Our speech laboratory wants a swarm of small microphone robots that spreads over a meeting table, records as one array and goes home to a charging base. Today we place microphones by hand and measure their positions each time.

1. A set is seven robots and one base. We build two sets a year, to order for single research groups.
2. Aim for 2,500 euros a set in parts and outside work, tooling included.
3. The robots work on any smooth, dry table up to 180 by 80 cm. Each reaches any point of it within 30 seconds.
4. Each robot records speech and finds the others by sound. We fix no cameras, beacons or markings to the room or table.
5. Robots leave the base and return to it without hands. They may return in any order, and those leaving must not meet those arriving.
6. A robot fits in a 35 mm cube and weighs at most 20 g, so that it doesn't distract speakers and survives a fall.
7. The base covers at most 130 by 210 mm of table. With robots parked it is at most 40 mm high.
8. A robot records for at least 2 hours on a charge. All seven recharge together within 3 hours.
9. The base runs from our 6 V adapter, which is limited to 0.5 A and has a two-pole JST PH plug. Seven charging robots draw no more than 2.1 W.
10. Each robot also has a micro-USB B socket for charging and programming at the bench, and a switch that cuts its power by hand.
11. We change cells and motors ourselves with ordinary bench tools.

**Design reasoning**

## What the numbers ask

- **Speed.** The table's diagonal is 1.97 m. In 30 s that is 0.066 m/s, or about 105 rpm on a 12 mm wheel.
- **Energy.** Radio, microphones and inertial sensors take about 30 mA. Two hours need 60 mAh, so a 100 mAh cell leaves a reserve for driving.
- **Charging.** 2.1 W at 6 V is 0.35 A, or 50 mA for each robot. That leaves nothing for the chargers' tolerance, so each is trimmed to 45 mA.
- **Contact.** Small noble-metal contacts want about 0.1 N each, and a circuit needs two. A robot at the 20 g limit weighs only 0.196 N, so weight alone can't load the contacts, let alone the driving wheels as well. This shapes both robot and base.

## Parking seven robots

| Layout | Within 130 × 210 mm | Result |
|---|---|---|
| One straight lane | 7 × 30 = 210 mm, before any ramp | too long |
| Two lanes in a U | fits | arrivals and departures meet at one end |
| Separate bays facing outward | fits | each robot must find a free bay |
| Three lanes in an S | 110 × 183 mm | chosen |

The S puts entry and exit at opposite ends, and any robot takes the next place. The price is that one stuck robot blocks those behind it.

Lanes are 30 mm wide for a 26 mm body, which leaves 2 mm each side on the straight, and 0.9 mm beyond the outer wheel in the half turns. Kerbs stand 3.6 mm above the deck, so the robot's floor sensors, 4.2 mm up, pass over them.

## Finding the way in

The entry narrows from about 97 mm at the ramp's foot to 68 mm at its top. Two reflective sensors on a bar at the robot's front read black film on the white base. At the second stripe the robot stops with its centre 21.3 mm from the cross wall, backs off 1 mm and pivots. Its bar sweeps about 20 mm, so it clears the wall by some 2 mm. Eleven patches along the track correct the gyroscope's drift. All film lies flush, so tyres don't climb it.

## Two drives in a 26 mm body

A geared unit is 6 mm in diameter and 18 mm long. Two end to end make 36 mm, already over the cube. They therefore lie side by side, 6.2 mm apart and facing opposite ways, which puts one wheel 3.1 mm ahead of the centre and the other 3.1 mm behind.

The cell measures 17 × 14.5 mm, 22.3 mm across its corners, or 22.7 mm at its largest width of 15 mm. It passes a 23.2 mm bore, and walls of 1.4 mm give the 26 mm body. From the bottom up come motors, clamp plate, cell, main board and speaker.

## Charging without hands

Inductive charging needs a coil in every robot and aligned places in the base. Two rails let a robot charge almost anywhere along the track.

Each robot touches the rails with two 4.76 mm balls, on the diagonal that the wheels leave free. Two wheels and two rigid balls would rock, so the front ball is glued and the rear one slides on a spring. The spring gives only 0.021 N/mm × 1.1 mm = 0.023 N, which leaves the tyres their share.

The missing force comes from magnets. Magnets in the base would fix the parking places, so the rails are steel and the magnets ride in the robot: one in each ball, and a 10 × 3 × 1 mm bar in the belly that loads the tyres. On a table without steel they pull on nothing.

The following forces are estimates, to be measured on the first robot:

| On the rails | Centred | 2 mm aside |
|---|---|---|
| Each ball | about 0.12 N | just over 0.10 N |
| Both tyres | 0.38 N | 0.25 N in a turn |

- **Grip.** With 0.21 N on the balls and a friction of 0.5, drag is 0.105 N. The tyres hold 0.25 × 0.6 = 0.15 N.
- **Torque.** 0.24 N × 0.5 ÷ 2 × 6 mm = 0.36 mN·m a wheel on the straight. Even at a friction of 0.8, a tyre slips at about 0.19 N × 0.8 × 6 mm = 0.91, which caps the need in turns. The 26:1 unit is rated at 1.5 and stalls at 2.45. Without its gearing the motor would give only about 0.1 even stalled, so it needs the reduction.
- **Speed.** Its 1,250 rpm free is 0.79 m/s. We use about 0.1 m/s.

The rails are 5 mm wide, so a ball that wanders 2 mm stays on them. Their tops lie 0.3 mm above the deck, level with the fixed ball. Each is 0.1 mm thick and up to 0.34 m long: 0.13 µΩ·m × 0.34 m ÷ 0.5 mm² = 0.09 Ω, or 0.03 V at the 0.315 A of seven robots. The ground rail ends 10 mm sooner, so the rear ball lets go while the plus rail still draws the tyres down.

## Hearing and being heard

Two ultrasonic-capable microphones hang under the main board and listen through 0.5 mm holes, 9.2 mm apart. The speaker faces up on 3 mm of foam, which keeps its vibration from them. The radio's antenna points out through a notch at the rear.

## Pieces and how they are made

At two sets a year no mould pays. The cost aim therefore settles on printed plastics, flat-cut foil and film, and stock motors.

| Piece | Material | Process | What that asks of the shape |
|---|---|---|---|
| Base | white PLA | filament print | heights in whole 0.2 mm layers; ramp lips 0.6 mm |
| Rails | steel DC01, palladium on nickel | laser cut | flat, one piece each |
| Stripes, patches | black PET film | laser cut | 0.2 mm, one layer |
| Body, clamp plate, wheels | PA12 | powder print | glue and sliding gaps |
| Contact balls | phosphor bronze, hard gold on nickel | turned | bored from one side |
| Contact spring | stainless steel 304 | coiled | closed ends |
| Three boards | FR4 | etched, reflowed | four layers on the main board |
| Pads | foam | laser cut | flat |

Bought are gearmotors, cells, magnets, pins and receptacles, tyres, screws, speakers, sockets and switches. The ball magnets are samarium-cobalt, because the contact pin is soldered in over them.

## Wires and plugs

Motor and ball leads rise beside the cell with folded slack, so the main board can be lifted and unplugged. The three plugs have two, three and four poles and can't be swapped. Four wires run down the front to the sensor bar. In the base, two wires run from the supply socket through a duct under the deck.

## Assembly and repair

1. Fix rails, film and socket to the base, then wipe the lubricant thinly over the rails.
2. Glue the bar magnet in the body, slide in the motors and screw down the clamp plate.
3. Fit tyres to wheels and glue the wheels on their shafts.
4. Insert the balls from below and push on their receptacles from above.
5. Add pad and cell. Trim the charger on the main board to 45 mA by choosing its setting resistor, fit the speaker, plug in the leads and seat the board, then fit inertial board and sensor bar.
6. Lay the hot-melt beads.

For a new cell, unplug the inertial board, warm off the two rim beads and lift the main board. For a new motor, pull the receptacles off the balls' pins and unscrew the clamp plate too. The glued wheel comes out with the old motor, so keep spare wheels, and spare motors with their looms made up.

## Check against the brief

| Target | Verdict |
|---|---|
| Two sets a year, 2,500 euros | not costed, so not shown: parts and outside work must be priced before release; printing, flat cutting and stock drives serve it |
| 180 × 80 cm, 30 s | 23 s at 0.1 m/s by calculation for the last robot in the base, which has 0.32 m of track to drive first; steering, and any steel tabletop, to be tested |
| Recording and ranging by sound | microphones and speaker provided for, with nothing fixed to room or table; to be tested. The model has no memory for recordings, so the radio must carry seven speech streams; whether it can is still to be worked out |
| Hands-free return in any order, separate ways | layout met, but a robot may still jam on a kerb (see below); docking to be tested |
| 35 mm cube | met: 30 × 29.4 × 30 mm, switch included |
| 20 g | about 14 g by estimate, (160 − 62) ÷ 7; to be weighed and drop-tested |
| Base 130 × 210 mm, 40 mm high | met: 110 × 183 mm, 32 mm high |
| 2 h recording | 100 ÷ 30 = 3.3 h before driving; to be tested |
| 3 h recharge | about 2.5 h estimated at 50 mA, so 2.5 × 50 ÷ 44 = 2.8 h at the chargers' 45 mA, of which a parked robot on standby takes 1 mA; to be tested |
| 6 V, 0.5 A, 2.1 W | met by calculation: 7 × 45 mA × 6 V = 1.89 W, with each charger's setting resistor chosen by measurement. At 50 mA seven would draw 2.1 W, with no margin for the chargers' tolerance; to be tested. The base has the two-pole JST PH socket |
| Micro-USB B, power switch | both fitted; the switch cuts all that follows the cell. The peak of 0.46 A at 3.7 V becomes 0.50 A at 3.4 V, the switch's full rating, so the firmware must keep the speaker silent while the motors drive |
| Bench repair | met; a motor change costs a wheel |

Weak spots, all still open:

- A robot that stops askew at a kerb can have a ball beside its rail. The charger reports this, and the robot must shuffle.
- At a rail's very edge the contact force may fall to about 0.08 N. That misses the 0.1 N wanted, so the rails must become thicker or the ball magnets stronger, and drag and grip be reckoned anew.
- If the balls' friction rises to 0.5, a robot may rock or jam on a kerb. The grip sum already reckons with 0.5, so the rails get a thin film of contact lubricant, which may leave traces on the table or cost the tyres grip.
- The balls' gold wears on the table. Its life must be measured; if it is short, the plating must be thicker.
- The radio module's solder pattern must be checked against its maker's drawing before boards are ordered.

Next steps:

1. Thicken the rails or strengthen the ball magnets, and reckon drag and grip anew. Then measure the balls' friction on treated rails and drive the first robot along every kerb, then over a table. The model isn't released until it has been priced, runs free, charges through the film, and neither marks the table nor slips on it.
2. Measure what seven robots draw with their trimmed chargers. This changes no shape and doesn't hold up release, but must be done before a set is delivered.

design.py (build123d, millimetres) builds the pieces and their assembly, and ends with product, the parts list, where each made piece names the folder of its shop programs. Its other words: bodies: what moves as one, the first standing still; joins: how the copies of a body hold; joints: a tree, each at 0 in the pose drawn; stops: copies that meet at the end of a range; followers: pushed along until they touch; springs: their two ends; cables: drawn only; order: each copy with the way it comes from, and how far; show: about six seconds of the product at work; yearly: how many are made in a year; spec: the ratings, loads, sizes and flows of such a product; drives: what moves each axis. Part 1 of 2:

FILE: design.py
"""Seven two-wheeled microphone robots in the track of their charging base."""
import math

from build123d import *


ON_FLOOR = (Align.CENTER, Align.CENTER, Align.MIN)
HANGING = (Align.CENTER, Align.CENTER, Align.MAX)
CORNER = (Align.MIN, Align.MIN)

# ---- Base: x across the lanes, y from the exit to the entry
LANE_W, WALL = 30, 5
LANE_PITCH = LANE_W + WALL
BASE_W = 3 * LANE_PITCH + WALL
BASE_L, EXIT_L = 173, 10
DECK, KERB, FENCE = 2, 5.6, 8.4
LANE_X = [WALL + LANE_W / 2 + k * LANE_PITCH for k in range(3)]
TURN_R = LANE_PITCH / 2
NEAR_TURN_Y, FAR_TURN_Y, ENTRY_Y = 35.5, 75, 132
DIVIDER_TIPS_Y = (46, 62)
CROSS_WALL_Y, CROSS_WALL_T, CROSS_WALL_H = 111.5, 3.5, 12
ENTRY_WALL_Y, LEFT_FENCE_Y, FENCE_R = CROSS_WALL_Y + CROSS_WALL_T, 130, 1.5
LAYER = 0.2  # of the print
RAMP_Y, RAMP_END_Y = 148.5, 171
RAMP_LIP = 3 * LAYER  # both ramps end this thick, so that their lips don't tear off with the brim
WEDGE_X = 37
# Each turn: its centre, the bearing at which a robot enters it, and its sweep (left is positive)
ENTRY_TURN = ((LANE_X[0] + TURN_R, ENTRY_Y - TURN_R), 90, 90)
NEAR_TURN = ((LANE_X[0] + TURN_R, NEAR_TURN_Y), 180, 180)
FAR_TURN = ((LANE_X[1] + TURN_R, FAR_TURN_Y), 180, -180)
# The kerbs bound a robot's way, and each groove is wide enough for all of that play. Its ribs stand 0.1 over the rail:
# they nudge a ball back, and one that rides over them doesn't lift the tyres
GROOVE_W, GROOVE_FLOOR, RIB_W, RIB_H = 5.4, LAYER, 0.9, 2 * LAYER
GROOVE_END_Y = 2
# The entry deck is plain. The grooves begin in the entry turn, and narrow from a flared mouth between these angles of it
FLARE_START, FLARE_END, FLARE_W = 20, 60, 7.6
RAIL_W, RAIL_T, RAIL_START = 5, 0.1, 30  # palladium-plated steel foil on the groove floors, from that angle of the entry turn
GROUND_RAIL_SETBACK = 10  # at the exit the rear ball leaves its rail while the plus rail still draws the tyres down
FEED_D, DUCT_W, DUCT_H = 2, 2.4, 1  # rail wiring under the deck
INLET_Y, INLET_L, INLET_W, INLET_H, INLET_PITCH = 156, 7.6, 5.9, 4.8, 2  # JST PH two-pole socket
FILM_T, FILM_PLAY = LAYER, 0.2
MARK_L, MARK_W, TURN_MARK_L, KERB_MARK_L = 7.5, 6, 5.8, 3
STRIPE_X, STRIPE_Y, STRIPE_W = 31, 139.2, 9
STRIPE_L = BASE_W - WALL - FILM_PLAY - STRIPE_X
# A docking robot stops where its sensors meet this second stripe, 21.3 from the cross wall, backs off by 1 and pivots, with its bar
# sweeping a radius of 20; it then runs on between the stripes into the entry turn
GUIDE_X, GUIDE_W = 36, 7.4
GUIDE_L = BASE_W - WALL - FILM_PLAY - GUIDE_X

# ---- Robot: x forward, y to the left, z up from where the tyres touch
BODY_D, BORE_D, BELLY_Z, RIM_Z = 26, 23.2, 1.5, 23.2
WHEEL_D, WHEEL_W = 12, 2.2
AXLE_Z, AXLE_X = WHEEL_D / 2, 3.1  # the left axle lies ahead of the centre, the right one behind
WHEEL_Y = BODY_D / 2 - WHEEL_W / 2
TYRE_CORD, HUB_D, TYRE_SEAT_D = 1, 11.2, 10.1
DISH_D, DISH_HUB_D, DISH_DEPTH = 9, 4, 0.3
MOTOR_D, GEAR_CASE_L, CAN_L = 6, 8, 10
BOSS_D, BOSS_L, SHAFT_D, SHAFT_FLATS, SHAFT_L = 3.5, 0.3, 2, 1.5, 3.2
SHAFT_PLAY = 0.1  # glue gap in the sintered hub
MOTOR_FACE_Y = BODY_D / 2 - SHAFT_L
MOTOR_BACK_Y = MOTOR_FACE_Y - GEAR_CASE_L - CAN_L
WELL_Y, WELL_Z, WELL_PLAY, WELL_WALL = 10.4, 12.6, 0.8, 0.9
MOTOR_WINDOW_W, MOTOR_WINDOW_Z = 6.6, 9.6
CUSP_Z = 1.6  # the thin ridge between the two cradles is cut back by this
BALL_D, BALL_X, BALL_Y = 4.76, 8.5, 4.3
BALL_Z = GROOVE_FLOOR + RAIL_T + BALL_D / 2
# The front ball is glued in its seat. The rear one slides in its bore, and a light spring keeps it down; that tips
# the robot onto the front ball too, and leaves most of its weight on the tyres. On the table it hangs 0.6 lower
BALL_GLUE_GAP, BALL_PLAY, BALL_DROP, BALL_RISE = 0.2, 0.4, 0.8, 0.6
SPRING_WIRE, SPRING_D, SPRING_COILS, SPRING_PRELOAD, SPRING_HOLE_D = 0.1, 1.7, 10, 1.1, 2.4
# Each ball goes in from below, without a wire; the receptacle of its lead is pushed on its pin in a pocket of the chassis plate,
# where it is also the rear ball's lower stop
PIN_D, PIN_L, PIN_HEAD_D, PIN_HEAD_T, PIN_HOLE_D, PIN_GRIP = 0.8, 5.5, 2, 0.6, 1.2, 0.004
RECEPTACLE_D, RECEPTACLE_L = 1.8, 1.7
# The contact force comes from a magnet in each ball, which pulls it onto its steel rail. The pin's head is soldered into the bore
# over it, so the magnet is samarium-cobalt; the head's top is kept free of solder, as the spring's seat
BALL_MAGNET_D, BALL_MAGNET_L, BALL_HOLE_D, BALL_FLOOR = 2, 3, 2.1, 0.9
BALL_MAGNET_Z = BALL_FLOOR - BALL_D / 2  # from the ball's centre, like the top of the pin's head
PIN_Z = BALL_MAGNET_Z + BALL_MAGNET_L + PIN_HEAD_T
# A bar magnet across both rails, set flush in the belly with epoxy, loads the tyres against the balls' drag.
# All three magnets have their north pole down
BELLY_MAGNET_L, BELLY_MAGNET_W, BELLY_MAGNET_T, BELLY_MAGNET_PLAY, BELLY_POCKET_R = 10, 3, 1, 0.3, 0.4
BRACKET_W, BRACKET_TIP_X, BRACKET_TOP_Z = 1.5, 15.5, 12.4
LUG_Y, LUG_W, LUG_H, LUG_TIP_X = 2.3, 1.2, 1.2, 13.6
SEAM_Z, SEAM_W, SEAM_DEPTH = 5.4, 0.3, 0.15
SIDE_WINDOW_W, SIDE_WINDOW_H, SIDE_WINDOW_Z = 6, 2.4, 18.2
NOTCH_W = {0: 9, 90: 10, 180: 9, 270: 9}  # rim notches: wires, switch, antenna, USB socket
LEAD_IN = 0.3

PLATE_D, PLATE_HALF_W, CLAMP_GAP = 22.6, 9.2, 0.4
PLATE_Z, FLANGE_Z, SADDLE_Z, SADDLE_W = AXLE_Z + CLAMP_GAP, 9, 11.6, 12.4
FOOT_R, SPOT_FACE_D = 1.8, 4.3  # fillet at the saddle's foot, and the screws' seats in it
POCKET_Z, POCKET_W = 8, 3  # floor and width of the receptacles' pockets
LEAD_NOTCH_W, LEAD_NOTCH_DEPTH = 3.4, 1.4
# The screws clamp the motors, and the gap under the flanges stays open: tighten them to 0.02 N m over their running torque
SCREW_D, SCREW_L, SCREW_HEAD_D, SCREW_HEAD_H, SCREW_HOLE_D, PILOT_D = 2, 7, 3.8, 1.6, 2.2, 1.7
SCREWS = [(s * x, s * y) for s in (1, -1) for x, y in ((9.3, 0.3), (8.3, 4.3))]
BALLS = [(BALL_X, -BALL_Y), (-BALL_X, BALL_Y)]
SPRING_Z = BALL_Z + PIN_Z
SPRING_SEAT_Z, SPRING_SEAT_D = POCKET_Z - 0.8, 2.2
SPRING_L = SPRING_SEAT_Z - SPRING_Z
RECEPTACLE_Z = POCKET_Z + BALL_DROP

# 601515 pouch and its protection board; at its largest width of 15 it is 22.7 across square corners, in a bore of 23.2
POUCH_L, CELL_W, CELL_T, CELL_CAP_L = 15, 14.5, 6, 2
CELL_L = POUCH_L + CELL_CAP_L
# Foam tape as long as the pouch, which it shields from the screws; it ends short of the rear receptacle, which would stick to it
CELL_PAD_X, CELL_PAD_L, CELL_PAD_W, CELL_PAD_T = CELL_CAP_L / 2, POUCH_L, 12, 0.8
CELL_Z = SADDLE_Z + CELL_PAD_T

BOARD_D, BOARD_T, BOARD_TOP, BOARD_PLAY = 24, 1, 23, 0.4
BOARD_Z = BOARD_TOP - BOARD_T
KEY_W, KEY_REACH = NOTCH_W[90] - BOARD_PLAY, 12.8  # the board's key under the switch fits only the widest notch
RIM_GLUE_R, RIM_GLUE_H, RIM_GLUE_ARC = 11.3, 0.8, 40
MODULE_X, MODULE_W, MODULE_H = -6.5, 8, 1
SPEAKER_X, SPEAKER_D, SPEAKER_H, FELT_D, FELT_T = -4.8, 9.8, 3, 9.4, 0.8
SPEAKER_PAD_X, SPEAKER_PAD_W, SPEAKER_PAD_T = -5.8, 6, 3
SPEAKER_Z = BOARD_TOP + MODULE_H + SPEAKER_PAD_T
SPEAKER_LANDS = [(-0.4, 0.9), (-0.4, -0.9)]
MIC_PORTS, MIC_PORT_D, MIC_PORT_OFFSET = [(-0.5, 4.6), (-0.5, -4.6)], 0.5, 0.77
MIC_L, MIC_W, MIC_H = 3.5, 2.65, 1
USB_W, USB_L, USB_H, USB_MOUTH_Y = 7.5, 5.2, 2.45, -13
USB_MOUTH_W, USB_MOUTH_H, USB_PITCH = 6.9, 1.85, 0.65  # micro-USB B receptacle
SWITCH_L, SWITCH_W, SWITCH_H, SWITCH_Y = 9.6, 4.5, 2.5, 10.2
SWITCH_PITCH, SWITCH_PIN_L, SWITCH_TRAVEL = 2.54, 2, 2
HEADER_X, HEADER_PITCH, HEADER_L, HEADER_W = 4.6, 1.27, 6.6, 3  # 2 x 5 board-to-board pair
HEADER_SOCKET_H, HEADER_PLUG_H, HEADER_PIN = 2.2, 1.5, 0.4
IMU_L, IMU_W, IMU_T, IMU_X = 8, 7.6, 0.8, 4.6
IMU_Z = BOARD_TOP + HEADER_SOCKET_H + HEADER_PLUG_H
IMU_LANDS = [(2.8, y) for y in (2.4, 0.8, -0.8, -2.4)]  # left sensor, switched 3.3 V, ground, right sensor
# JST SUR sockets under the main board, each with its own number of poles, so that no plug fits another's: the cell,
# the left motor with both balls, and the right motor
CELL_POLES, LEFT_POLES, RIGHT_POLES, SOCKET_R = 3, 4, 2, 8.9
LEAD_SOCKETS = {CELL_POLES: (SOCKET_R, 0, 90), LEFT_POLES: (0, -SOCKET_R, 0), RIGHT_POLES: (0, SOCKET_R, 180)}
LEAD_SOCKET_ENDS, LEAD_SOCKET_W, LEAD_SOCKET_H, LEAD_PITCH = 2.2, 2.4, 1.75, 0.8
LEAD_PLUG_ENDS, LEAD_PLUG_W, LEAD_PLUG_IN, LEAD_PLUG_OUT = 1, 1.4, 1.3, 0.4
PLUG_GRIP = 0.04

BAR_L, BAR_T, BAR_Z, BAR_PLAY = 24, 1.6, 6.2, 0.3
BAR_BACK_X, BAR_CORNER_X, BAR_FRONT_X = 10.6, 16.2, 17
BAR_TOP = BAR_Z + BAR_T
EYE_X, EYE_Y, EYE_L, EYE_W, EYE_H = 13.7, 9.1, 4, 3, 2
BAR_LANDS = [(14.8, y) for y in (7.7, 5.9, -5.9, -7.7)]
LEAD_D, SENSOR_LEAD_D, ENAMELLED_D, FEED_LEAD_D = 0.4, 0.6, 0.2, 0.5
FOLD_X, FOLD_Y, FOLD_Z, FOLD_R = 4.2, 8.2, 13.8, 1.2  # folds of the motor and ball leads
ARCH_X, ARCH_Z, ARCH_R = 10, 12.8, 11.2  # the rear ball's lead behind the cell, and its radius at the cell's corner


def on_turn(turn, angle):
    """Place and heading of a robot that has come so many degrees round a turn."""
    centre, entry, sweep = turn
    hand = math.copysign(1, sweep)
    return Pos(*centre, DECK) * Rot(0, 0, entry + hand * angle) * Pos(TURN_R, 0) * Rot(0, 0, 90 * hand)


def in_lane(lane, y):
    """Place and heading of a robot in one of the three straight lanes."""
    return Pos(LANE_X[lane], y, DECK) * Rot(0, 0, 90 if lane == 1 else -90)


def in_entry_turn(ball, angle, outward=0):
    """A point so many degrees round the entry turn, on the circle that this ball follows or outward of it."""
    (x, y), entry, _ = ENTRY_TURN
    radius, bearing = math.hypot(ball[0], TURN_R - ball[1]) + outward, math.radians(entry + angle)
    return x + radius * math.cos(bearing), y + radius * math.sin(bearing)


def spot(place, x=0, y=0, z=0):
    return (place * Pos(x, y, z)).position


def way(place, x=0, y=0, z=0):
    return spot(place, x, y, z) - place.position


# The queue, from the last robot to the leader
QUEUE = [(on_turn, ENTRY_TURN, 72), (in_lane, 0, 80.5), (in_lane, 0, 38.5), (on_turn, NEAR_TURN, 127),
         (in_lane, 1, 61), (on_turn, FAR_TURN, 104), (in_lane, 2, 51.5)]
ROBOTS = [place(*where) for place, *where in QUEUE]
SIDES = [Rot(0, 0, 0), Rot(0, 0, 180)]  # the right drive is the left one, turned half round

MARK_Y = LANE_W / 2 - FILM_PLAY - MARK_L / 2
MARK_PLACES = ((0, 90.5, 1), (0, 90.5, -1), (0, 50, 1), (1, 59, 1), (2, 44.5, 1), (2, 3.4, 1), (2, 3.4, -1))  # lane, y, side
MARKS = [in_lane(lane, y) * Pos(0, side * MARK_Y) * Rot(0, 0, 90) for lane, y, side in MARK_PLACES]
TURN_MARK_PLACES = ((NEAR_TURN, 72), (FAR_TURN, 69))
TURN_MARK_Y = LANE_W / 2 - 0.5 - TURN_MARK_L / 2
KERB_MARK_Y = LANE_W / 2 + 0.3 + KERB_MARK_L / 2


def outside_of(turn, angle, offset):
    """A place beside the track on the outside of a turn."""
    return on_turn(turn, angle) * Pos(0, -math.copysign(offset, turn[2])) * Rot(0, 0, 90)


TURN_MARKS = [outside_of(turn, angle, TURN_MARK_Y) for turn, angle in TURN_MARK_PLACES]
KERB_MARKS = [Pos(0, 0, KERB - DECK) * outside_of(turn, angle, KERB_MARK_Y) for turn, angle in TURN_MARK_PLACES]
RUN_OUTS = [*[in_lane(lane, y) * Pos(0, side * (BALL_Y + GROOVE_W / 2), GROOVE_FLOOR) * Rot(0, 0, 90) for lane, y, side in MARK_PLACES],
            *[Pos(0, 0, KERB - DECK - FILM_T) * outside_of(turn, angle, LANE_W / 2) for turn, angle in TURN_MARK_PLACES]]
STRIPE = Pos(STRIPE_X + STRIPE_L / 2, STRIPE_Y + STRIPE_W / 2, DECK)
GUIDE = Pos(GUIDE_X + GUIDE_L / 2, ENTRY_WALL_Y + FILM_PLAY + GUIDE_W / 2, DECK)
FEEDS = [in_entry_turn(ball, RAIL_START) for ball in BALLS]
DUCT_WAY = (Vector(FEEDS[0]) - Vector(FEEDS[1])).normalized()
DUCT_END = Vector(FEEDS[1]) + DUCT_WAY * ((INLET_Y - FEEDS[1][1]) / DUCT_WAY.Y)


def track_band(ball, width, start, end_y):
    """A band along the path that one ball takes while its robot follows the track, from an angle of the entry turn."""
    flat = lambda place: tuple(spot(place, *ball))[:2]
    with BuildSketch() as band:
        with BuildLine():
            last = flat(on_turn(ENTRY_TURN, ENTRY_TURN[2]))
            ThreePointArc(in_entry_turn(ball, start), in_entry_turn(ball, ENTRY_TURN[2] / 2), last)
            for turn in (NEAR_TURN, FAR_TURN):
                arc = [flat(on_turn(turn, abs(turn[2]) * part)) for part in (0, 0.5, 1)]
                Line(last, arc[0])
                ThreePointArc(*arc)
                last = arc[2]
            Line(last, (last[0], end_y))
            offset(amount=width / 2)
        make_face()
    return band.sketch


def groove_mouth(ball):
    """The flare at the start of one groove; it ends just inside the groove's walls."""
    stations = [(FLARE_START + part * (FLARE_END - FLARE_START), FLARE_W + part * (RAIL_W - FLARE_W)) for part in (0, 0.5, 1)]
    inner, outer = ([in_entry_turn(ball, angle, side * width / 2) for angle, width in stations] for side in (-1, 1))
    with BuildSketch() as mouth:
        with BuildLine():
            ThreePointArc(*inner)
            Line(inner[2], outer[2])
            ThreePointArc(*outer)
            Line(outer[0], inner[0])
        make_face()
    return mouth.sketch


def across(y):
    """The upright plane at y, with its normal toward -y."""
    return Plane.XZ.offset(-y)


def make_base():
    beds = [track_band(ball, GROOVE_W + 2 * RIB_W, 0, 0) for ball in (*BALLS, (BALL_X, 0))]
    grooves = [track_band(ball, GROOVE_W, 0, 0) for ball in BALLS]
    mouths = [groove_mouth(ball) for ball in BALLS]
    exit_x = LANE_X[2] - LANE_W / 2 - WALL
    with BuildPart() as base:
        # Deck, with the entry ramp and the exit ramp
        with BuildSketch(Plane.YZ):
            Polygon((0, 0), (RAMP_END_Y, 0), (RAMP_END_Y, RAMP_LIP), (RAMP_Y, DECK), (0, DECK), align=None)
        extrude(amount=BASE_W)
        with BuildSketch(Plane.YZ.offset(exit_x)):
            Polygon((-EXIT_L, 0), (0, 0), (0, DECK), (-EXIT_L, RAMP_LIP), align=None)
        extrude(amount=BASE_W - exit_x)
        # Kerbs: what the three lanes and their two half turns leave standing
        with BuildSketch():
            Rectangle(BASE_W, CROSS_WALL_Y, align=CORNER)
            Rectangle(WALL, LEFT_FENCE_Y, align=CORNER)
            with Locations((exit_x, -EXIT_L)):
                Rectangle(BASE_W - exit_x, EXIT_L, align=CORNER)
            for x, y0, y1 in zip(LANE_X, (NEAR_TURN_Y, NEAR_TURN_Y, -EXIT_L), (LEFT_FENCE_Y, FAR_TURN_Y, FAR_TURN_Y)):
                with Locations((x, (y0 + y1) / 2)):
                    Rectangle(LANE_W, y1 - y0, mode=Mode.SUBTRACT)
            for ((x, y), _, sweep), tip in zip((NEAR_TURN, FAR_TURN), DIVIDER_TIPS_Y):
                with BuildLine():
                    r = math.copysign(TURN_R + LANE_W / 2, sweep)
                    ThreePointArc((x - r, y), (x, y - r), (x + r, y))
                    Polyline((x + r, y), (x + r, tip), (x - r, tip), (x - r, y))
                make_face(mode=Mode.SUBTRACT)
        extrude(amount=KERB)
        fillet(base.edges().group_by(Axis.Z)[-1].group_by(Axis.Y)[0], FENCE_R)
        # The wedge that steers a robot onto the ramp, the fence across from it, and the cross wall; these two have round tops
        with BuildSketch():
            Polygon((0, LEFT_FENCE_Y), (WALL, LEFT_FENCE_Y), (WALL, RAMP_Y), (WEDGE_X, RAMP_Y), (WEDGE_X, RAMP_Y + 1),
                    (WALL, BASE_L), (0, BASE_L), align=None)
        extrude(amount=FENCE)
        with BuildSketch(across(BASE_L)) as fence:
            with Locations((BASE_W - WALL, 0)):
                Rectangle(WALL, FENCE, align=CORNER)
            fillet(fence.vertices().group_by(Axis.Y)[-1], FENCE_R)
        extrude(amount=BASE_L - CROSS_WALL_Y)
        with BuildSketch() as wall:
            with Locations((LANE_X[0] + LANE_W / 2, CROSS_WALL_Y)):
                Rectangle(BASE_W - WALL - LANE_W, CROSS_WALL_T, align=CORNER)
            fillet(wall.vertices().group_by(Axis.X)[0].sort_by(Axis.Y)[-1], CROSS_WALL_T - 1)
        extrude(amount=CROSS_WALL_H)
        fillet([edge for edge in base.edges().group_by(Axis.Z)[-1] if edge.center().X < BASE_W], FENCE_R - 0.5)
        # A low bed, with two grooves between its ribs
        with BuildSketch(Plane.XY.offset(DECK)):
            add(beds)
            with Locations((ENTRY_TURN[0][0], ENTRY_WALL_Y), (exit_x, GROOVE_END_Y - LANE_W)):
                Rectangle(LANE_W, LANE_W, align=CORNER, mode=Mode.SUBTRACT)
        extrude(amount=RIB_H)
        with BuildSketch(Plane.XY.offset(DECK + GROOVE_FLOOR)):
            add(grooves + mouths)
            Polygon(*[in_entry_turn((0, 0), angle, outward) for angle, outward in ((0, -10), (0, 12), (FLARE_START + 1, 12), (FLARE_START + 1, -10))],
                    align=None)
        extrude(amount=RIB_H, mode=Mode.SUBTRACT)
        # The black film lies flush in recesses one layer deep, at which the ribs are broken
        for places, length, width in ((MARKS, MARK_L, MARK_W), (TURN_MARKS, TURN_MARK_L, MARK_W),
                                      (KERB_MARKS, KERB_MARK_L, MARK_W), ([STRIPE], STRIPE_L, STRIPE_W), ([GUIDE], GUIDE_L, GUIDE_W)):
            with Locations(*[place * Pos(0, 0, -FILM_T) for place in places]):
                Box(length + 2 * FILM_PLAY, width + 2 * FILM_PLAY, FILM_T + RIB_H, align=ON_FLOOR, mode=Mode.SUBTRACT)
        # Each patch's recess runs out into the groove or over the kerb's edge, and leaves no fin standing there
        with Locations(*RUN_OUTS):
            Box(2 * RIB_W, MARK_W + 2 * FILM_PLAY, RIB_H, align=ON_FLOOR, mode=Mode.SUBTRACT)
        # Feed holes, wire duct, and the supply socket's pocket, whose shoulder takes the push of the plug
        with Locations(*FEEDS):
            Cylinder(FEED_D / 2, DECK + RIB_H, align=ON_FLOOR, mode=Mode.SUBTRACT)
        with BuildSketch():
            with BuildLine():
                Line(FEEDS[1], DUCT_END)
                offset(amount=DUCT_W / 2)
            make_face()
        extrude(amount=DUCT_H, mode=Mode.SUBTRACT)
        with Locations((0, INLET_Y)):
            for length, width in ((INLET_L, INLET_W + 0.5), (INLET_L + 8, 2 * INLET_PITCH)):
                Box(length, width, INLET_H + LAYER, align=(Align.MIN, Align.CENTER, Align.MIN), mode=Mode.SUBTRACT)
    return base.part


def rail(ball, setback=0):
    with BuildPart() as foil:
        extrude(track_band(ball, RAIL_W, RAIL_START, GROOVE_END_Y + GROOVE_W / 2 + setback), amount=RAIL_T, dir=(0, 0, 1))
    return foil.part


def make_plus_rail():
    return rail(BALLS[0])


def make_ground_rail():
    return rail(BALLS[1], GROUND_RAIL_SETBACK)


def cut_sheet(length, width, thickness, corner=0.5):
    with BuildPart() as sheet:
        with BuildSketch():
            RectangleRounded(length, width, corner)
        extrude(amount=thickness)
    return sheet.part


def make_checkpoint():
    return cut_sheet(MARK_L, MARK_W, FILM_T)


def make_turn_checkpoint():
    return cut_sheet(TURN_MARK_L, MARK_W, FILM_T)


def make_kerb_checkpoint():
    return cut_sheet(KERB_MARK_L, MARK_W, FILM_T)


def make_entry_stripe():
    return cut_sheet(STRIPE_L, STRIPE_W, FILM_T)


def make_guide_stripe():
    return cut_sheet(GUIDE_L, GUIDE_W, FILM_T)


def make_supply_socket():
    """Mouth toward -x."""
    with BuildPart() as socket:
        Box(INLET_L, INLET_W, INLET_H, align=(Align.MIN, Align.CENTER, Align.MIN))
        with BuildSketch(Plane.YZ):
            with Locations((0, INLET_H / 2)):
                Rectangle(INLET_W - 1, INLET_H - 1.2)
            with Locations((0, 0.6)):
                Rectangle(1.4, 1.2)  # keyway
            with Locations((-INLET_PITCH / 2, INLET_H / 2), (INLET_PITCH / 2, INLET_H / 2)):
                Rectangle(0.5, 0.5, mode=Mode.SUBTRACT)
        extrude(amount=INLET_L - 2, mode=Mode.SUBTRACT)
    return socket.part


def make_body():
    well_x = AXLE_X - WHEEL_D / 2 - WELL_PLAY
    from_corner = (Align.MIN, Align.MIN, Align.MIN)
    with BuildPart(mode=Mode.PRIVATE) as room:
        with Locations((0, 0, AXLE_Z)):
            Cylinder(BORE_D / 2, RIM_Z, align=ON_FLOOR)
        with Locations(*[side * Pos(well_x - WELL_WALL, WELL_Y - WELL_WALL) for side in SIDES]):
            Box(BODY_D, BODY_D, WELL_Z + WELL_WALL, align=from_corner, mode=Mode.SUBTRACT)
    with BuildPart() as body:
        with Locations((0, 0, BELLY_Z)):
            Cylinder(BODY_D / 2, RIM_Z - BELLY_Z, align=ON_FLOOR)
        # Pocket of the traction magnet, midway between the wheels
        with BuildSketch(Plane.XY.offset(BELLY_Z)):
            RectangleRounded(BELLY_MAGNET_W + BELLY_MAGNET_PLAY, BELLY_MAGNET_L + BELLY_MAGNET_PLAY, BELLY_POCKET_R)
        extrude(amount=BELLY_MAGNET_T, mode=Mode.SUBTRACT)
        chamfer(body.edges().group_by(Axis.Z)[0], LEAD_IN)
        # A fine seam runs round the foot
        with BuildSketch(Plane.XY.offset(SEAM_Z)):
            Circle(BODY_D)
            Circle(BODY_D / 2 - SEAM_DEPTH, mode=Mode.SUBTRACT)
        extrude(amount=SEAM_W, mode=Mode.SUBTRACT)
        # Two gussets carry the sensor bar; their heels locate its rear edge, and two lugs bear on its middle
        for y in (LUG_Y, -LUG_Y):
            with BuildSketch(across(y)):
                Polygon((BORE_D / 2, BAR_TOP), (LUG_TIP_X, BAR_TOP), (LUG_TIP_X, BAR_TOP + LUG_H / 2), (BORE_D / 2, BAR_TOP + 2 * LUG_H), align=None)
            extrude(amount=LUG_W / 2, both=True)
        for y in (WELL_Y, BRACKET_W - WELL_Y):
            with BuildSketch(across(y)):
                Polygon((7, BAR_Z), (BAR_BACK_X, BAR_Z), (BAR_BACK_X, BAR_TOP), (BRACKET_TIP_X, BAR_TOP),
                        (BRACKET_TIP_X, BAR_TOP + 0.6), (8, BRACKET_TOP_Z), (7, BRACKET_TOP_Z), align=None)
            extrude(amount=BRACKET_W)
        add(room.part, mode=Mode.SUBTRACT)
        # Wheel wells
        with Locations(*[side * Pos(well_x, WELL_Y) for side in SIDES]):
            Box(BODY_D, BODY_D, WELL_Z, align=from_corner, mode=Mode.SUBTRACT)
        # Motor cradles, each entered through a window in its well and ending in a shoulder
        for side in SIDES:
            with BuildSketch(Plane(side * across(WELL_Y).location)):
                with Locations((AXLE_X, AXLE_Z)):
                    Circle(MOTOR_D / 2)
                    Rectangle(MOTOR_WINDOW_W, MOTOR_WINDOW_Z - AXLE_Z, align=(Align.CENTER, Align.MIN))
            extrude(amount=WELL_Y - MOTOR_BACK_Y, mode=Mode.SUBTRACT)
        with Locations((0, 0, AXLE_Z)):
            Box(2 * AXLE_X, -2 * MOTOR_BACK_Y, CUSP_Z, align=HANGING, mode=Mode.SUBTRACT)
        # Ball sockets: each ball seats on the rim of the hole above it, the rear one at the top of its stroke
        rim = lambda d: math.sqrt(d ** 2 - SPRING_HOLE_D ** 2) / 2
        for (x, y), d, rise in zip(BALLS, (BALL_D + BALL_GLUE_GAP, BALL_D + BALL_PLAY), (0, BALL_RISE)):
            with Locations((x, y, BALL_Z + rise + rim(BALL_D) - rim(d))):
                Cylinder(d / 2, BALL_D, align=HANGING, mode=Mode.SUBTRACT)
                Sphere(d / 2, mode=Mode.SUBTRACT)
                Cylinder(SPRING_HOLE_D / 2, BALL_D, align=ON_FLOOR, mode=Mode.SUBTRACT)
        # Pilot holes for the chassis plate's screws
        with Locations(*SCREWS):
            Cylinder(PILOT_D / 2, AXLE_Z, align=ON_FLOOR, mode=Mode.SUBTRACT)
        with Locations(*[(x, y, AXLE_Z) for x, y in SCREWS]):
            Cone(PILOT_D / 2, PILOT_D / 2 + LEAD_IN, LEAD_IN, align=HANGING, mode=Mode.SUBTRACT)
        # Seat of the main board, between four lips
        with Locations((0, 0, BOARD_Z)):
            Cylinder((BOARD_D + BOARD_PLAY) / 2, RIM_Z, align=ON_FLOOR, mode=Mode.SUBTRACT)
        for bearing, width in NOTCH_W.items():
            with Locations(Pos(0, 0, BOARD_Z) * Rot(0, 0, bearing)):
                Box(BODY_D, width, RIM_Z, align=(Align.MIN, Align.CENTER, Align.MIN), mode=Mode.SUBTRACT)
        # Window under the switch
        with Locations((0, BODY_D / 2, SIDE_WINDOW_Z)):
            Box(SIDE_WINDOW_W, 6, SIDE_WINDOW_H, align=ON_FLOOR, mode=Mode.SUBTRACT)
    return body.part


def make_chassis_plate():
    with BuildPart() as plate:
        with BuildSketch(Plane.XY.offset(PLATE_Z)):
            Circle(PLATE_D / 2)
            Rectangle(PLATE_D, 2 * PLATE_HALF_W, mode=Mode.INTERSECT)
            with Locations(*[side * Pos(AXLE_X, -PLATE_HALF_W) for side in SIDES]):
                RectangleRounded(LEAD_NOTCH_W, 2 * LEAD_NOTCH_DEPTH, 0.5, mode=Mode.SUBTRACT)
        extrude(amount=SADDLE_Z - PLATE_Z)
        # The saddle over the motors stands between two screw flanges
        for side in SIDES:
            with BuildSketch(Plane(side * across(WELL_Y).location)):
                with Locations((SADDLE_W / 2, FLANGE_Z)):
                    RectangleRounded(PLATE_D, SADDLE_Z, FOOT_R, align=CORNER)
            extrude(amount=2 * WELL_Y, mode=Mode.SUBTRACT)
        for side in SIDES:
            with BuildSketch(Plane(side * across(WELL_Y).location)):
                with Locations((AXLE_X, AXLE_Z)):
                    Circle(MOTOR_D / 2)
            extrude(amount=2 * WELL_Y, mode=Mode.SUBTRACT)
        with Locations((0, 0, AXLE_Z)):
            Box(2 * AXLE_X, PLATE_D, CUSP_Z, align=ON_FLOOR, mode=Mode.SUBTRACT)
        with Locations(*[(x, y, FLANGE_Z) for x, y in SCREWS]):
            Hole(SCREW_HOLE_D / 2)
            Cylinder(SPOT_FACE_D / 2, SADDLE_Z, align=ON_FLOOR, mode=Mode.SUBTRACT)
        # Pockets of the receptacles, open to the rim
        with BuildSketch(Plane.XY.offset(POCKET_Z)):
            with Locations(*[side * Pos(BALL_X + POCKET_W / 2, -BALL_Y) for side in SIDES]):
                SlotCenterToCenter(POCKET_W, POCKET_W)
        extrude(amount=SADDLE_Z - POCKET_Z, mode=Mode.SUBTRACT)
        # Guides of the balls' pins, each with a seat for the spring, so that the plate fits either way round
        with Locations(*[(x, y, SPRING_SEAT_Z) for x, y in BALLS]):
            Cylinder(SPRING_SEAT_D / 2, SPRING_L, align=HANGING, mode=Mode.SUBTRACT)
            Cylinder(PIN_HOLE_D / 2, SPRING_L, align=ON_FLOOR, mode=Mode.SUBTRACT)
    return plate.part


def make_screw():
    with BuildPart() as screw:
        Cylinder(SCREW_HEAD_D / 2, SCREW_HEAD_H, align=ON_FLOOR)
        fillet(screw.edges().sort_by(Axis.Z)[-1], 0.9)
        Cylinder(SCREW_D / 2, SCREW_L, align=HANGING)
        chamfer(screw.edges().sort_by(Axis.Z)[0], 0.8)
        with BuildSketch(Plane.XY.offset(SCREW_HEAD_H)):
            Rectangle(2, 0.5)
            Rectangle(0.5, 2)
        extrude(amount=-1, mode=Mode.SUBTRACT)
    return screw.part


def make_contact_ball():
    with BuildPart() as ball:
        Sphere(BALL_D / 2)
        with Locations((0, 0, BALL_MAGNET_Z)):
            Cylinder(BALL_HOLE_D / 2, BALL_D, align=ON_FLOOR, mode=Mode.SUBTRACT)
    return ball.part


def make_contact_magnet():
    with BuildPart() as magnet:
        Cylinder(BALL_MAGNET_D / 2, BALL_MAGNET_L, align=ON_FLOOR)
        chamfer(magnet.edges().filter_by(GeomType.CIRCLE), 0.15)
    return magnet.part


def make_traction_magnet():
    with BuildPart() as magnet:
        Box(BELLY_MAGNET_W, BELLY_MAGNET_L, BELLY_MAGNET_T, align=ON_FLOOR)
    return magnet.part


def make_contact_pin():
    with BuildPart() as pin:
        Cylinder(PIN_D / 2, PIN_L, align=ON_FLOOR)
        chamfer(pin.edges().sort_by(Axis.Z)[-1], 0.2)
        Cylinder(PIN_HEAD_D / 2, PIN_HEAD_T, align=HANGING)
    return pin.part


def make_contact_spring():
    with BuildPart() as spring:
        with BuildSketch():
            Circle(SPRING_D / 2)
            Circle(SPRING_D / 2 - SPRING_WIRE, mode=Mode.SUBTRACT)
        extrude(amount=SPRING_L)
    return spring.part


def make_contact_receptacle():
    """Mouth down; the pin bottoms in it."""
    with BuildPart() as receptacle:
        Cylinder(RECEPTACLE_D / 2, RECEPTACLE_L, align=ON_FLOOR)
        Cylinder((PIN_D - PIN_GRIP) / 2, BALL_Z + PIN_Z + PIN_L - RECEPTACLE_Z, align=ON_FLOOR, mode=Mode.SUBTRACT)
        chamfer(receptacle.faces().sort_by(Axis.Z)[0].inner_wires()[0].edges(), 0.15)
    return receptacle.part


# The three parts of the gearmotor: z along the shaft, from the front face
def make_gear_case():
    with BuildPart() as case:
        Cylinder(MOTOR_D / 2, GEAR_CASE_L, align=HANGING)
        Cylinder(BOSS_D / 2, BOSS_L, align=ON_FLOOR)
        with Locations((0, 0, BOSS_L)):
            Hole(SHAFT_D / 2 + 0.03, BOSS_L + 2)  # plain output bush
    return case.part


def make_motor_can():
    with BuildPart() as can:
        with Locations((0, 0, -GEAR_CASE_L)):
            Cylinder(MOTOR_D / 2, CAN_L, align=HANGING)
        chamfer(can.edges().sort_by(Axis.Z)[0], 0.2)
    return can.part


def make_output_shaft():
    with BuildPart() as shaft:
        with Locations((0, 0, SHAFT_L)):
            Cylinder(SHAFT_D / 2, SHAFT_L + 1.95, align=HANGING)
        with Locations(*[(s * (SHAFT_FLATS + 1) / 2, 0, SHAFT_L) for s in (1, -1)]):
            Box(1, SHAFT_D, WHEEL_W, align=HANGING, mode=Mode.SUBTRACT)
    return shaft.part


def make_wheel():
    """z along the axle, outward, from the middle of the tyre."""
    with BuildPart() as wheel:
        Cylinder(HUB_D / 2, WHEEL_W)
        Torus((TYRE_SEAT_D + TYRE_CORD) / 2, TYRE_CORD / 2, mode=Mode.SUBTRACT)
        with BuildSketch(Plane.XY.offset(WHEEL_W / 2)):
            Circle(DISH_D / 2)
            Circle(DISH_HUB_D / 2, mode=Mode.SUBTRACT)
        extrude(amount=-DISH_DEPTH, mode=Mode.SUBTRACT)
        # Bore with two flats, which carry the torque, and its lead-in
        with BuildSketch():
            Circle((SHAFT_D + SHAFT_PLAY) / 2)
            Rectangle(SHAFT_FLATS + SHAFT_PLAY, 2 * SHAFT_D, mode=Mode.INTERSECT)
        extrude(amount=WHEEL_W, both=True, mode=Mode.SUBTRACT)
        chamfer(wheel.faces().sort_by(Axis.Z)[0].inner_wires()[0].edges(), LEAD_IN)
    return wheel.part


def make_tyre():
    with BuildPart() as tyre:
        Torus((WHEEL_D - TYRE_CORD) / 2, TYRE_CORD / 2)
    return tyre.part


def make_cell_pad():
    return cut_sheet(CELL_PAD_L, CELL_PAD_W, CELL_PAD_T, 1)


def cell_part(keep):
    with BuildPart() as cell:
        Box(CELL_L, CELL_W, CELL_T, align=ON_FLOOR)
        fillet(cell.edges(), 1)
        split(bisect_by=Plane.YZ.offset(CELL_CAP_L - CELL_L / 2), keep=keep)
    return cell.part


def make_cell():
    return cell_part(Keep.TOP)


def make_cell_protection():
    """The taped end of the cell, round its protection board."""
    return cell_part(Keep.BOTTOM)


def make_main_board():
    with BuildPart() as board:
        with BuildSketch() as plan:
            Circle(KEY_REACH)
            Rectangle(KEY_W, KEY_REACH + 1, align=(Align.CENTER, Align.MIN), mode=Mode.INTERSECT)
            Circle(BOARD_D / 2)
            fillet(plan.vertices().filter_by(lambda corner: corner.Y > 1), 0.5)
            with Locations(*MIC_PORTS):
                Circle(MIC_PORT_D / 2, mode=Mode.SUBTRACT)
        extrude(amount=BOARD_T)
    return board.part


def make_radio_module():
    with BuildPart() as module:
        Box(MODULE_W, MODULE_W, MODULE_H, align=ON_FLOOR)
    return module.part


def make_microphone():
    """Hangs under the board, its sound port at the origin."""
    with BuildPart() as mic:
        with Locations((MIC_PORT_OFFSET, 0)):
            Box(MIC_L, MIC_W, MIC_H, align=HANGING)
        Hole(MIC_PORT_D / 2, MIC_H / 2)
    return mic.part


def make_usb_socket():
    """Micro-USB B; the mouth is at y = 0 and faces -y."""
    def outline(width, height):
        return [(s * x, USB_H / 2 + z) for s in (1, -1)
                for x, z in ((width / 2 - 0.75, -height / 2), (width / 2, 0.75 - height / 2), (width / 2, height / 2))[::s]]

    with BuildPart() as socket:
        with BuildSketch(Plane.XZ):
            Polygon(*outline(USB_W, USB_H), align=None)
        extrude(amount=-USB_L)
        with BuildSketch(Plane.XZ):
            Polygon(*outline(USB_MOUTH_W, USB_MOUTH_H), align=None)
        extrude(amount=1.6 - USB_L, mode=Mode.SUBTRACT)
        with Locations((0, USB_L / 2, USB_H / 2 + 0.35)):
            Box(5, USB_L - 1.4, 0.6)  # tongue
        with Locations((0, 0.2, USB_H)):
            Box(6.2, 0.4, 0.3, align=ON_FLOOR)  # flared lip
        with Locations((-2.2, 2.2, USB_H), (2.2, 2.2, USB_H)):
            Box(0.9, 1.4, 0.8, mode=Mode.SUBTRACT)  # latch windows
        with Locations((0, USB_L + 0.4)):
            with GridLocations(USB_PITCH, 1, 5, 1):
                Box(0.25, 0.8, 0.15, align=ON_FLOOR)
    return socket.part


def make_switch_case():
    """Lies on its side; y from the face with the pins."""
    with BuildPart() as case:
        Box(SWITCH_L, SWITCH_W, SWITCH_H, align=(Align.CENTER, Align.MIN, Align.MIN))
        with Locations((0, SWITCH_W, SWITCH_H / 2)):
            Box(3 + SWITCH_TRAVEL, 5, 1.5, mode=Mode.SUBTRACT)  # slider's guide
        with Locations((0, SWITCH_W - 1.6, SWITCH_H)):
            Box(2.6, 0.9, 1.2, mode=Mode.SUBTRACT)  # detent window
        with Locations((0, 1.2, SWITCH_H)):
            Box(SWITCH_L - 1.2, 1.4, 0.2, mode=Mode.SUBTRACT)  # sunk panel
    return case.part


def make_switch_pin():
    with BuildPart() as pin:
        with BuildSketch(Plane.YZ):
            Polygon((0, 1), (0, 1.5), (-1, 1.5), (-SWITCH_PIN_L, 0.4), (-SWITCH_PIN_L, 0), (-0.8, 0), (-0.8, 1), align=None)
        extrude(amount=0.3, both=True)
    return pin.part


def make_switch_slider():
    """Origin in the middle of the case's open face."""
    with BuildPart() as slider:
        with BuildSketch():
            Polygon((-1.5, -2.4), (1.5, -2.4), (1.5, 0.05), (4, 0.05), (4, 0.8), (1.1, 0.8), (0.7, 1.7), (-0.7, 1.7),
                    (-1.1, 0.8), (-4, 0.8), (-4, 0.05), (-1.5, 0.05), align=None)
        extrude(amount=SWITCH_H / 2 - 0.05, both=True)
        with Locations((0, 0.05, 0.7), (0, 0.05, -1.7)):
            Box(SWITCH_L, 3, 1, align=(Align.CENTER, Align.MAX, Align.MIN), mode=Mode.SUBTRACT)
    return slider.part


def make_header_socket():
    with BuildPart() as socket:
        Box(HEADER_W, HEADER_L, HEADER_SOCKET_H, align=ON_FLOOR)
        with GridLocations(1, HEADER_PITCH, 1, 5):
            Box(HEADER_W + 2, HEADER_PIN, 0.2, align=ON_FLOOR)
        with Locations((0, 0, HEADER_SOCKET_H)):
            with GridLocations(HEADER_PITCH, HEADER_PITCH, 2, 5):
                Box(HEADER_PIN - PLUG_GRIP, HEADER_PIN - PLUG_GRIP, HEADER_SOCKET_H - 0.3, align=HANGING, mode=Mode.SUBTRACT)
    return socket.part


def make_header_plug():
    with BuildPart() as plug:
        Box(HEADER_W, HEADER_L, HEADER_PLUG_H, align=HANGING)
        with GridLocations(1, HEADER_PITCH, 1, 5):
            Box(HEADER_W + 2, HEADER_PIN, 0.2, align=HANGING)
        with GridLocations(HEADER_PITCH, HEADER_PITCH, 2, 5):
            Box(HEADER_PIN, HEADER_PIN, HEADER_PLUG_H + HEADER_SOCKET_H - 0.4, align=HANGING)
    return plug.part


def lead_plug_section(poles, grip=0):
    length = poles * LEAD_PITCH + LEAD_PLUG_ENDS
    with BuildSketch() as section:
        Rectangle(length + grip, LEAD_PLUG_W + grip)
        with Locations((length / 2 - 0.7, LEAD_PLUG_W / 2)):
            Rectangle(0.6, 0.5)  # key
    return section.sketch


def sur_socket(poles):
    with BuildPart() as socket:
        Box(poles * LEAD_PITCH + LEAD_SOCKET_ENDS, LEAD_SOCKET_W, LEAD_SOCKET_H, align=HANGING)
        extrude(Pos(0, 0, -LEAD_SOCKET_H) * lead_plug_section(poles), amount=LEAD_PLUG_IN, mode=Mode.SUBTRACT)
    return socket.part


def sur_plug(poles):
    with BuildPart() as plug:
        extrude(lead_plug_section(poles, PLUG_GRIP), amount=LEAD_PLUG_IN)
        Box(poles * LEAD_PITCH + LEAD_SOCKET_ENDS - 0.4, LEAD_PLUG_W + 0.4, LEAD_PLUG_OUT, align=HANGING)
    return plug.part


def make_lead_socket():
    return sur_socket(CELL_POLES)


def make_lead_plug():
    return sur_plug(CELL_POLES)


def make_left_socket():
    return sur_socket(LEFT_POLES)


def make_left_plug():
    return sur_plug(LEFT_POLES)


def make_right_socket():
    return sur_socket(RIGHT_POLES)


def make_right_plug():
    return sur_plug(RIGHT_POLES)


def make_speaker_pad():
    return cut_sheet(SPEAKER_PAD_W, SPEAKER_PAD_W, SPEAKER_PAD_T)


def make_speaker():
    with BuildPart() as speaker:
        Cylinder(SPEAKER_D / 2 - 0.9, 1, align=ON_FLOOR)  # magnet cup
        with Locations((0, 0, 1)):
            Cylinder(SPEAKER_D / 2, SPEAKER_H - FELT_T - 1, align=ON_FLOOR)
    return speaker.part


def make_speaker_face():
    with BuildPart() as face:
        Cylinder(FELT_D / 2, FELT_T, align=ON_FLOOR)
        fillet(face.edges().sort_by(Axis.Z)[-1], 0.3)
    return face.part


def make_inertial_board():
    return cut_sheet(IMU_L, IMU_W, IMU_T)


def make_sensor_bar():
    with BuildPart() as bar:
        with BuildSketch() as plan:
            with BuildLine():
                y = BAR_L / 2
                Polyline((BAR_CORNER_X, y), (BAR_BACK_X, y), (BAR_BACK_X, -y), (BAR_CORNER_X, -y))
                ThreePointArc((BAR_CORNER_X, -y), (BAR_FRONT_X, 0), (BAR_CORNER_X, y))
            make_face()
            fillet(plan.vertices(), 0.6)
            Circle(BODY_D / 2 + BAR_PLAY, mode=Mode.SUBTRACT)
        extrude(amount=BAR_T)
    return bar.part


def make_photointerrupter():
    with BuildPart() as eye:
        Box(EYE_W, EYE_L, EYE_H, align=HANGING)
        with Locations((0, -1, -EYE_H), (0, 1, -EYE_H)):
            Cylinder(0.7, 0.3, align=ON_FLOOR, mode=Mode.SUBTRACT)  # emitter and receiver windows
    return eye.part


def bead(length, width, height):
    with BuildPart() as glue:
        Box(length, width, height, align=ON_FLOOR)
        fillet(glue.edges().group_by(Axis.Z)[1:][0] + glue.edges().group_by(Axis.Z)[-1], min(width, length, 2 * height) / 2 - 0.1)
    return glue.part


def make_bar_glue():
    return bead(4.6, BAR_L / 2 - WELL_Y, 1.8)


def make_wire_glue():
    return bead(2.2, IMU_W - 1, 1.5)

def make_rim_glue():
    """Fills a notch of the rim and laps over the main board's edge."""
    with BuildPart() as glue:
        with BuildSketch(Plane.XZ.rotated((0, 0, -RIM_GLUE_ARC / 2))) as section:
            Polygon((BOARD_D / 2, 0), (BODY_D / 2, 0), (BODY_D / 2, BOARD_T + RIM_GLUE_H), (RIM_GLUE_R, BOARD_T + RIM_GLUE_H),
                    (RIM_GLUE_R, BOARD_T), (BOARD_D / 2, BOARD_T), align=None)
            fillet(section.vertices().group_by(Axis.Y)[-1], RIM_GLUE_H - 0.1)
        revolve(axis=Axis.Z, revolution_arc=RIM_GLUE_ARC)
    return glue.part


# ---- Places within a robot
MOTORS = [side * Pos(AXLE_X, MOTOR_FACE_Y, AXLE_Z) * Rot(-90, 0, 0) for side in SIDES]
WHEELS = [side * Pos(AXLE_X, WHEEL_Y, AXLE_Z) * Rot(-90, 0, 0) for side in SIDES]
CONTACTS = [Pos(x, y, BALL_Z) for x, y in BALLS]
SOCKETS = {poles: Pos(x, y, BOARD_Z) * Rot(0, 0, turn) for poles, (x, y, turn) in LEAD_SOCKETS.items()}
PLUGS = {poles: socket * Pos(0, 0, -LEAD_SOCKET_H) for poles, socket in SOCKETS.items()}
SWITCH = Pos(0, SWITCH_Y, BOARD_TOP)
SLIDER = SWITCH * Pos(-SWITCH_TRAVEL / 2, SWITCH_W, SWITCH_H / 2)


def each(piece, *places):
    """The piece at these places in every robot."""
    return [robot * place * piece for robot in ROBOTS for place in places]


if __name__ == "__main__":
    sunk = Pos(0, 0, -FILM_T)
    checkpoint, turn_checkpoint, kerb_checkpoint = make_checkpoint(), make_turn_checkpoint(), make_kerb_checkpoint()
    assembly = Compound(children=[
        Pos() * make_base(),  # Base-1
        Pos(0, 0, DECK + GROOVE_FLOOR) * make_plus_rail(),  # Plus rail-1
        Pos(0, 0, DECK + GROOVE_FLOOR) * make_ground_rail(),  # Ground rail-1
        Pos(0, INLET_Y, LAYER) * make_supply_socket(),  # Supply socket-1
        sunk * STRIPE * make_entry_stripe(),  # Entry stripe-1
        sunk * GUIDE * make_guide_stripe(),  # Guide stripe-1
        *[sunk * place * checkpoint for place in MARKS],  # Checkpoint
        *[sunk * place * turn_checkpoint for place in TURN_MARKS],  # Turn checkpoint
        *[sunk * place * kerb_checkpoint for place in KERB_MARKS],  # Kerb checkpoint
        *each(make_body(), Pos()),  # Body
        *each(make_traction_magnet(), Pos(0, 0, BELLY_Z)),  # Traction magnet
        *each(make_contact_ball(), *CONTACTS),  # Contact ball
        *each(make_contact_magnet(), *[contact * Pos(0, 0, BALL_MAGNET_Z) for contact in CONTACTS]),  # Contact magnet
        *each(make_contact_pin(), *[contact * Pos(0, 0, PIN_Z) for contact in CONTACTS]),  # Contact pin
        *each(make_contact_spring(), Pos(*BALLS[1], SPRING_Z)),  # Contact spring
        *each(make_contact_receptacle(), *[Pos(x, y, RECEPTACLE_Z) for x, y in BALLS]),  # Contact receptacle
        *each(make_gear_case(), *MOTORS),  # Gear case
        *each(make_motor_can(), *MOTORS),  # Motor can
        *each(make_output_shaft(), *MOTORS),  # Output shaft
        *each(make_wheel(), *WHEELS),  # Wheel
        *each(make_tyre(), *WHEELS),  # Tyre
        *each(make_chassis_plate(), Pos()),  # Chassis plate
        *each(make_screw(), *[Pos(x, y, FLANGE_Z) for x, y in SCREWS]),  # Screw
        *each(make_cell_pad(), Pos(CELL_PAD_X, 0, SADDLE_Z)),  # Cell pad
        *each(make_cell(), Pos(0, 0, CELL_Z)),  # Cell
        *each(make_cell_protection(), Pos(0, 0, CELL_Z)),  # Cell protection
        *each(make_main_board(), Pos(0, 0, BOARD_Z)),  # Main board
        *each(make_radio_module(), Pos(MODULE_X, 0, BOARD_TOP)),  # Radio module
        *each(make_microphone(), *[Pos(x, y, BOARD_Z) for x, y in MIC_PORTS]),  # Microphone
        *each(make_usb_socket(), Pos(0, USB_MOUTH_Y, BOARD_TOP)),  # USB socket
        *each(make_switch_case(), SWITCH),  # Switch case
        *each(make_switch_pin(), *[SWITCH * Pos(k * SWITCH_PITCH, 0) for k in (-1, 0, 1)]),  # Switch pin
        *each(make_switch_slider(), SLIDER),  # Switch slider
        *each(make_lead_socket(), SOCKETS[CELL_POLES]),  # Lead socket
        *each(make_lead_plug(), PLUGS[CELL_POLES]),  # Lead plug
        *each(make_left_socket(), SOCKETS[LEFT_POLES]),  # Left socket
        *each(make_left_plug(), PLUGS[LEFT_POLES]),  # Left plug
        *each(make_right_socket(), SOCKETS[RIGHT_POLES]),  # Right socket
        *each(make_right_plug(), PLUGS[RIGHT_POLES]),  # Right plug
        *each(make_rim_glue(), *[side * Pos(0, 0, BOARD_Z) for side in SIDES]),  # Rim glue
        *each(make_header_socket(), Pos(HEADER_X, 0, BOARD_TOP)),  # Header socket
        *each(make_header_plug(), Pos(HEADER_X, 0, IMU_Z)),  # Header plug
        *each(make_inertial_board(), Pos(IMU_X, 0, IMU_Z)),  # Inertial board
        *each(make_wire_glue(), Pos(IMU_X + IMU_LANDS[0][0], 0, IMU_Z + IMU_T)),  # Wire glue
        *each(make_speaker_pad(), Pos(SPEAKER_PAD_X, 0, BOARD_TOP + MODULE_H)),  # Speaker pad
        *each(make_speaker(), Pos(SPEAKER_X, 0, SPEAKER_Z)),  # Speaker
        *each(make_speaker_face(), Pos(SPEAKER_X, 0, SPEAKER_Z + SPEAKER_H - FELT_T)),  # Speaker face
        *each(make_sensor_bar(), Pos(0, 0, BAR_Z)),  # Sensor bar
        *each(make_photointerrupter(), *[Pos(EYE_X, s * EYE_Y, BAR_Z) for s in (1, -1)]),  # Photointerrupter
        *each(make_bar_glue(), *[Pos(BAR_BACK_X + 2.6, s * (BAR_L / 2 + WELL_Y) / 2, BAR_TOP) for s in (1, -1)]),  # Bar glue
    ])


def made(folder, material, finish):
    return {"folder": folder, "material": material, "finish": finish}


def bought(name, material, finish, grams):
    return {"bought": name, "material": material, "finish": finish, "grams": grams}


GEARMOTOR = "planetary gear motor FA-GM6-3V-25, 6 mm, 26:1, 3 V 0.2 A"
CELL = "LiPo cell 601515, 3.7 V 100 mAh 5 C, with protection and thermistor"
SLIDE_SWITCH = "slide switch SPDT 10 x 2.5, 2.54 pitch, 12 V 0.5 A"
SPEAKER = "speaker AS01008MR, 10 mm, 8 ohm 0.3 W"

PIECES = {
    "Base": made("base", "PLA", "white plastic"),
    "Plus rail": made("plus_rail", "steel DC01", "#eeeeec palladium on nickel"),  # both rails get a thin film of contact lubricant
    "Ground rail": made("ground_rail", "steel DC01", "#eeeeec palladium on nickel"),
    "Entry stripe": made("entry_stripe", "PET", "#2c2c2e plastic"),
    "Guide stripe": made("guide_stripe", "PET", "#2c2c2e plastic"),
    "Checkpoint": made("checkpoint", "PET", "#2c2c2e plastic"),
    "Turn checkpoint": made("turn_checkpoint", "PET", "#2c2c2e plastic"),
    "Kerb checkpoint": made("kerb_checkpoint", "PET", "#2c2c2e plastic"),
    "Body": made("body", "PA12", "#1c1c1e plastic"),
    "Chassis plate": made("chassis_plate", "PA12", "#1c1c1e plastic"),
    "Wheel": made("wheel", "PA12", "#1c1c1e plastic"),
    "Contact ball": made("contact_ball", "phosphor bronze", "gold"),  # hard gold over nickel
    "Contact spring": made("contact_spring", "stainless steel 304", "stainless steel"),
    "Cell pad": made("cell_pad", "foam", "white foam"),
    "Speaker pad": made("speaker_pad", "foam", "white foam"),
    "Main board": made("main_board", "FR4", "#12805a plastic"),
    "Inertial board": made("inertial_board", "FR4", "#4a2c58 plastic"),
    "Sensor bar": made("sensor_bar", "FR4", "#2e1c36 plastic"),
    "Screw": {"bought": "TAPPING 2x7"},
    "Tyre": bought("nitrile ring 9.5 x 1, stretched by 6% on its hub", "rubber NBR", "black rubber", 0.03),
    "Contact magnet": bought("samarium-cobalt rod magnet 2 x 3, Sm2Co17 grade 26, axial, 300 C", "sintered steel", "nickel", 0.08),
    "Traction magnet": bought("neodymium block magnet 10 x 3 x 1, N42, through its thickness", "sintered steel", "nickel", 0.23),
    "Contact pin": bought("nail-head contact pin 0.8 x 5.5, head 2 x 0.6, gold-plated", "brass C360", "gold", 0.04),
    "Contact receptacle": bought("low-profile receptacle for 0.8 pins, closed end, gold-plated, 3 A", "brass C360", "gold", 0.03),
    "Gear case": bought(GEARMOTOR, "acetal (POM)", "black plastic", 0.3),
    "Motor can": bought(GEARMOTOR, "steel DC01", "nickel", 0.95),
    "Output shaft": bought(GEARMOTOR, "PA6-GF30", "#b8b2a4 plastic", 0.03),
    "Cell": bought(CELL, "aluminium 5052-H32", "aluminium", 2.4),
    "Cell protection": bought(CELL, "PET", "#e0a818 plastic", 0.3),
    "Radio module": bought("Bluetooth module ISP1807 (nRF52840 with antenna), 3.3 V", "bakelite", "#2a2a2c plastic", 0.15),
    "Microphone": bought("MEMS microphone SPH0641LU4H-1, PDM, ultrasonic, 3.3 V", "brass C260", "nickel", 0.03),
    "USB socket": bought("micro-USB B socket, surface mount, 5 V 1.8 A", "stainless steel 304", "#eeeeec tin", 0.2),
    "Switch case": bought(SLIDE_SWITCH, "PA6-GF30", "#2c50b8 plastic", 0.18),
    "Switch pin": bought(SLIDE_SWITCH, "brass C260", "brass", 0.01),
    "Switch slider": bought(SLIDE_SWITCH, "PA6", "#e0483a plastic", 0.04),
    "Lead socket": bought("JST SUR socket BM03B-SURS, 3 poles, 0.5 A", "PA6-GF30", "#e8e2d0 plastic", 0.03),
    "Lead plug": bought("JST SUR plug 03SUR-32S, 3 poles, 0.5 A", "PA6-GF30", "#e8e2d0 plastic", 0.02),
    "Left socket": bought("JST SUR socket BM04B-SURS, 4 poles, 0.5 A", "PA6-GF30", "#e8e2d0 plastic", 0.035),
    "Left plug": bought("JST SUR plug 04SUR-32S, 4 poles, 0.5 A", "PA6-GF30", "#e8e2d0 plastic", 0.025),
    "Right socket": bought("JST SUR socket BM02B-SURS, 2 poles, 0.5 A", "PA6-GF30", "#e8e2d0 plastic", 0.025),
    "Right plug": bought("JST SUR plug 02SUR-32S, 2 poles, 0.5 A", "PA6-GF30", "#e8e2d0 plastic", 0.015),
    "Header socket": bought("board-to-board socket 2 x 5, 1.27 pitch, 1 A", "PA6-GF30", "black plastic", 0.1),
    "Header plug": bought("board-to-board plug 2 x 5, 1.27 pitch, 1 A", "PA6-GF30", "black plastic", 0.07),
    "Speaker": bought(SPEAKER, "steel DC01", "#b4ae98 nickel", 0.5),
    "Speaker face": bought(SPEAKER, "felt", "#242426 felt", 0.02),
    "Photointerrupter": bought("reflective photointerrupter GP2S700HCP, 20 mA", "PBT-GF30", "black plastic", 0.025),
    "Wire glue": bought("hot-melt adhesive", "TPE", "#b8aeb0 plastic", 0.02),
    "Rim glue": bought("hot-melt adhesive for the rim", "TPE", "#a4b0aa plastic", 0.02),
    "Bar glue": bought("hot-melt adhesive for the bar", "TPE", "#4c4450 plastic", 0.015),
    "Supply socket": bought("JST PH socket S2B-PH, 2 poles, 6 V 0.5 A supply inlet", "PA6", "white plastic", 0.2),
}

# How many of each piece one robot has
PER_ROBOT = {"Contact ball": 2, "Contact magnet": 2, "Contact pin": 2, "Contact receptacle": 2, "Gear case": 2, "Motor can": 2, "Output shaft": 2,
             "Wheel": 2, "Tyre": 2, "Screw": 4, "Microphone": 2, "Switch pin": 3, "Photointerrupter": 2, "Rim glue": 2, "Bar glue": 2}
CONTACT_PIECES = ("Contact ball", "Contact pin", "Contact receptacle", "Contact magnet")
SOCKET_PIECES, PLUG_PIECES = ("Lead socket", "Left socket", "Right socket"), ("Lead plug", "Left plug", "Right plug")
FIXED_IN_ROBOT = ["Body", "Contact spring", "Gear case", "Motor can", "Chassis plate", "Screw", "Cell pad", "Cell", "Cell protection",
                  "Main board", "Radio module", "Microphone", "USB socket", "Switch case", "Switch pin", *SOCKET_PIECES, *PLUG_PIECES,
                  "Rim glue", "Header socket", "Header plug", "Inertial board", "Wire glue", "Speaker pad", "Speaker", "Speaker face",
                  "Sensor bar", "Photointerrupter", "Bar glue", "Traction magnet"]
FILMS = ["Entry stripe-1", "Guide stripe-1",
         *[f"{name}-{k + 1}" for name, places in (("Checkpoint", MARKS), ("Turn checkpoint", TURN_MARKS), ("Kerb checkpoint", KERB_MARKS))
           for k in range(len(places))]]
ON_BASE = ["Plus rail-1", "Ground rail-1", "Supply socket-1", *FILMS]
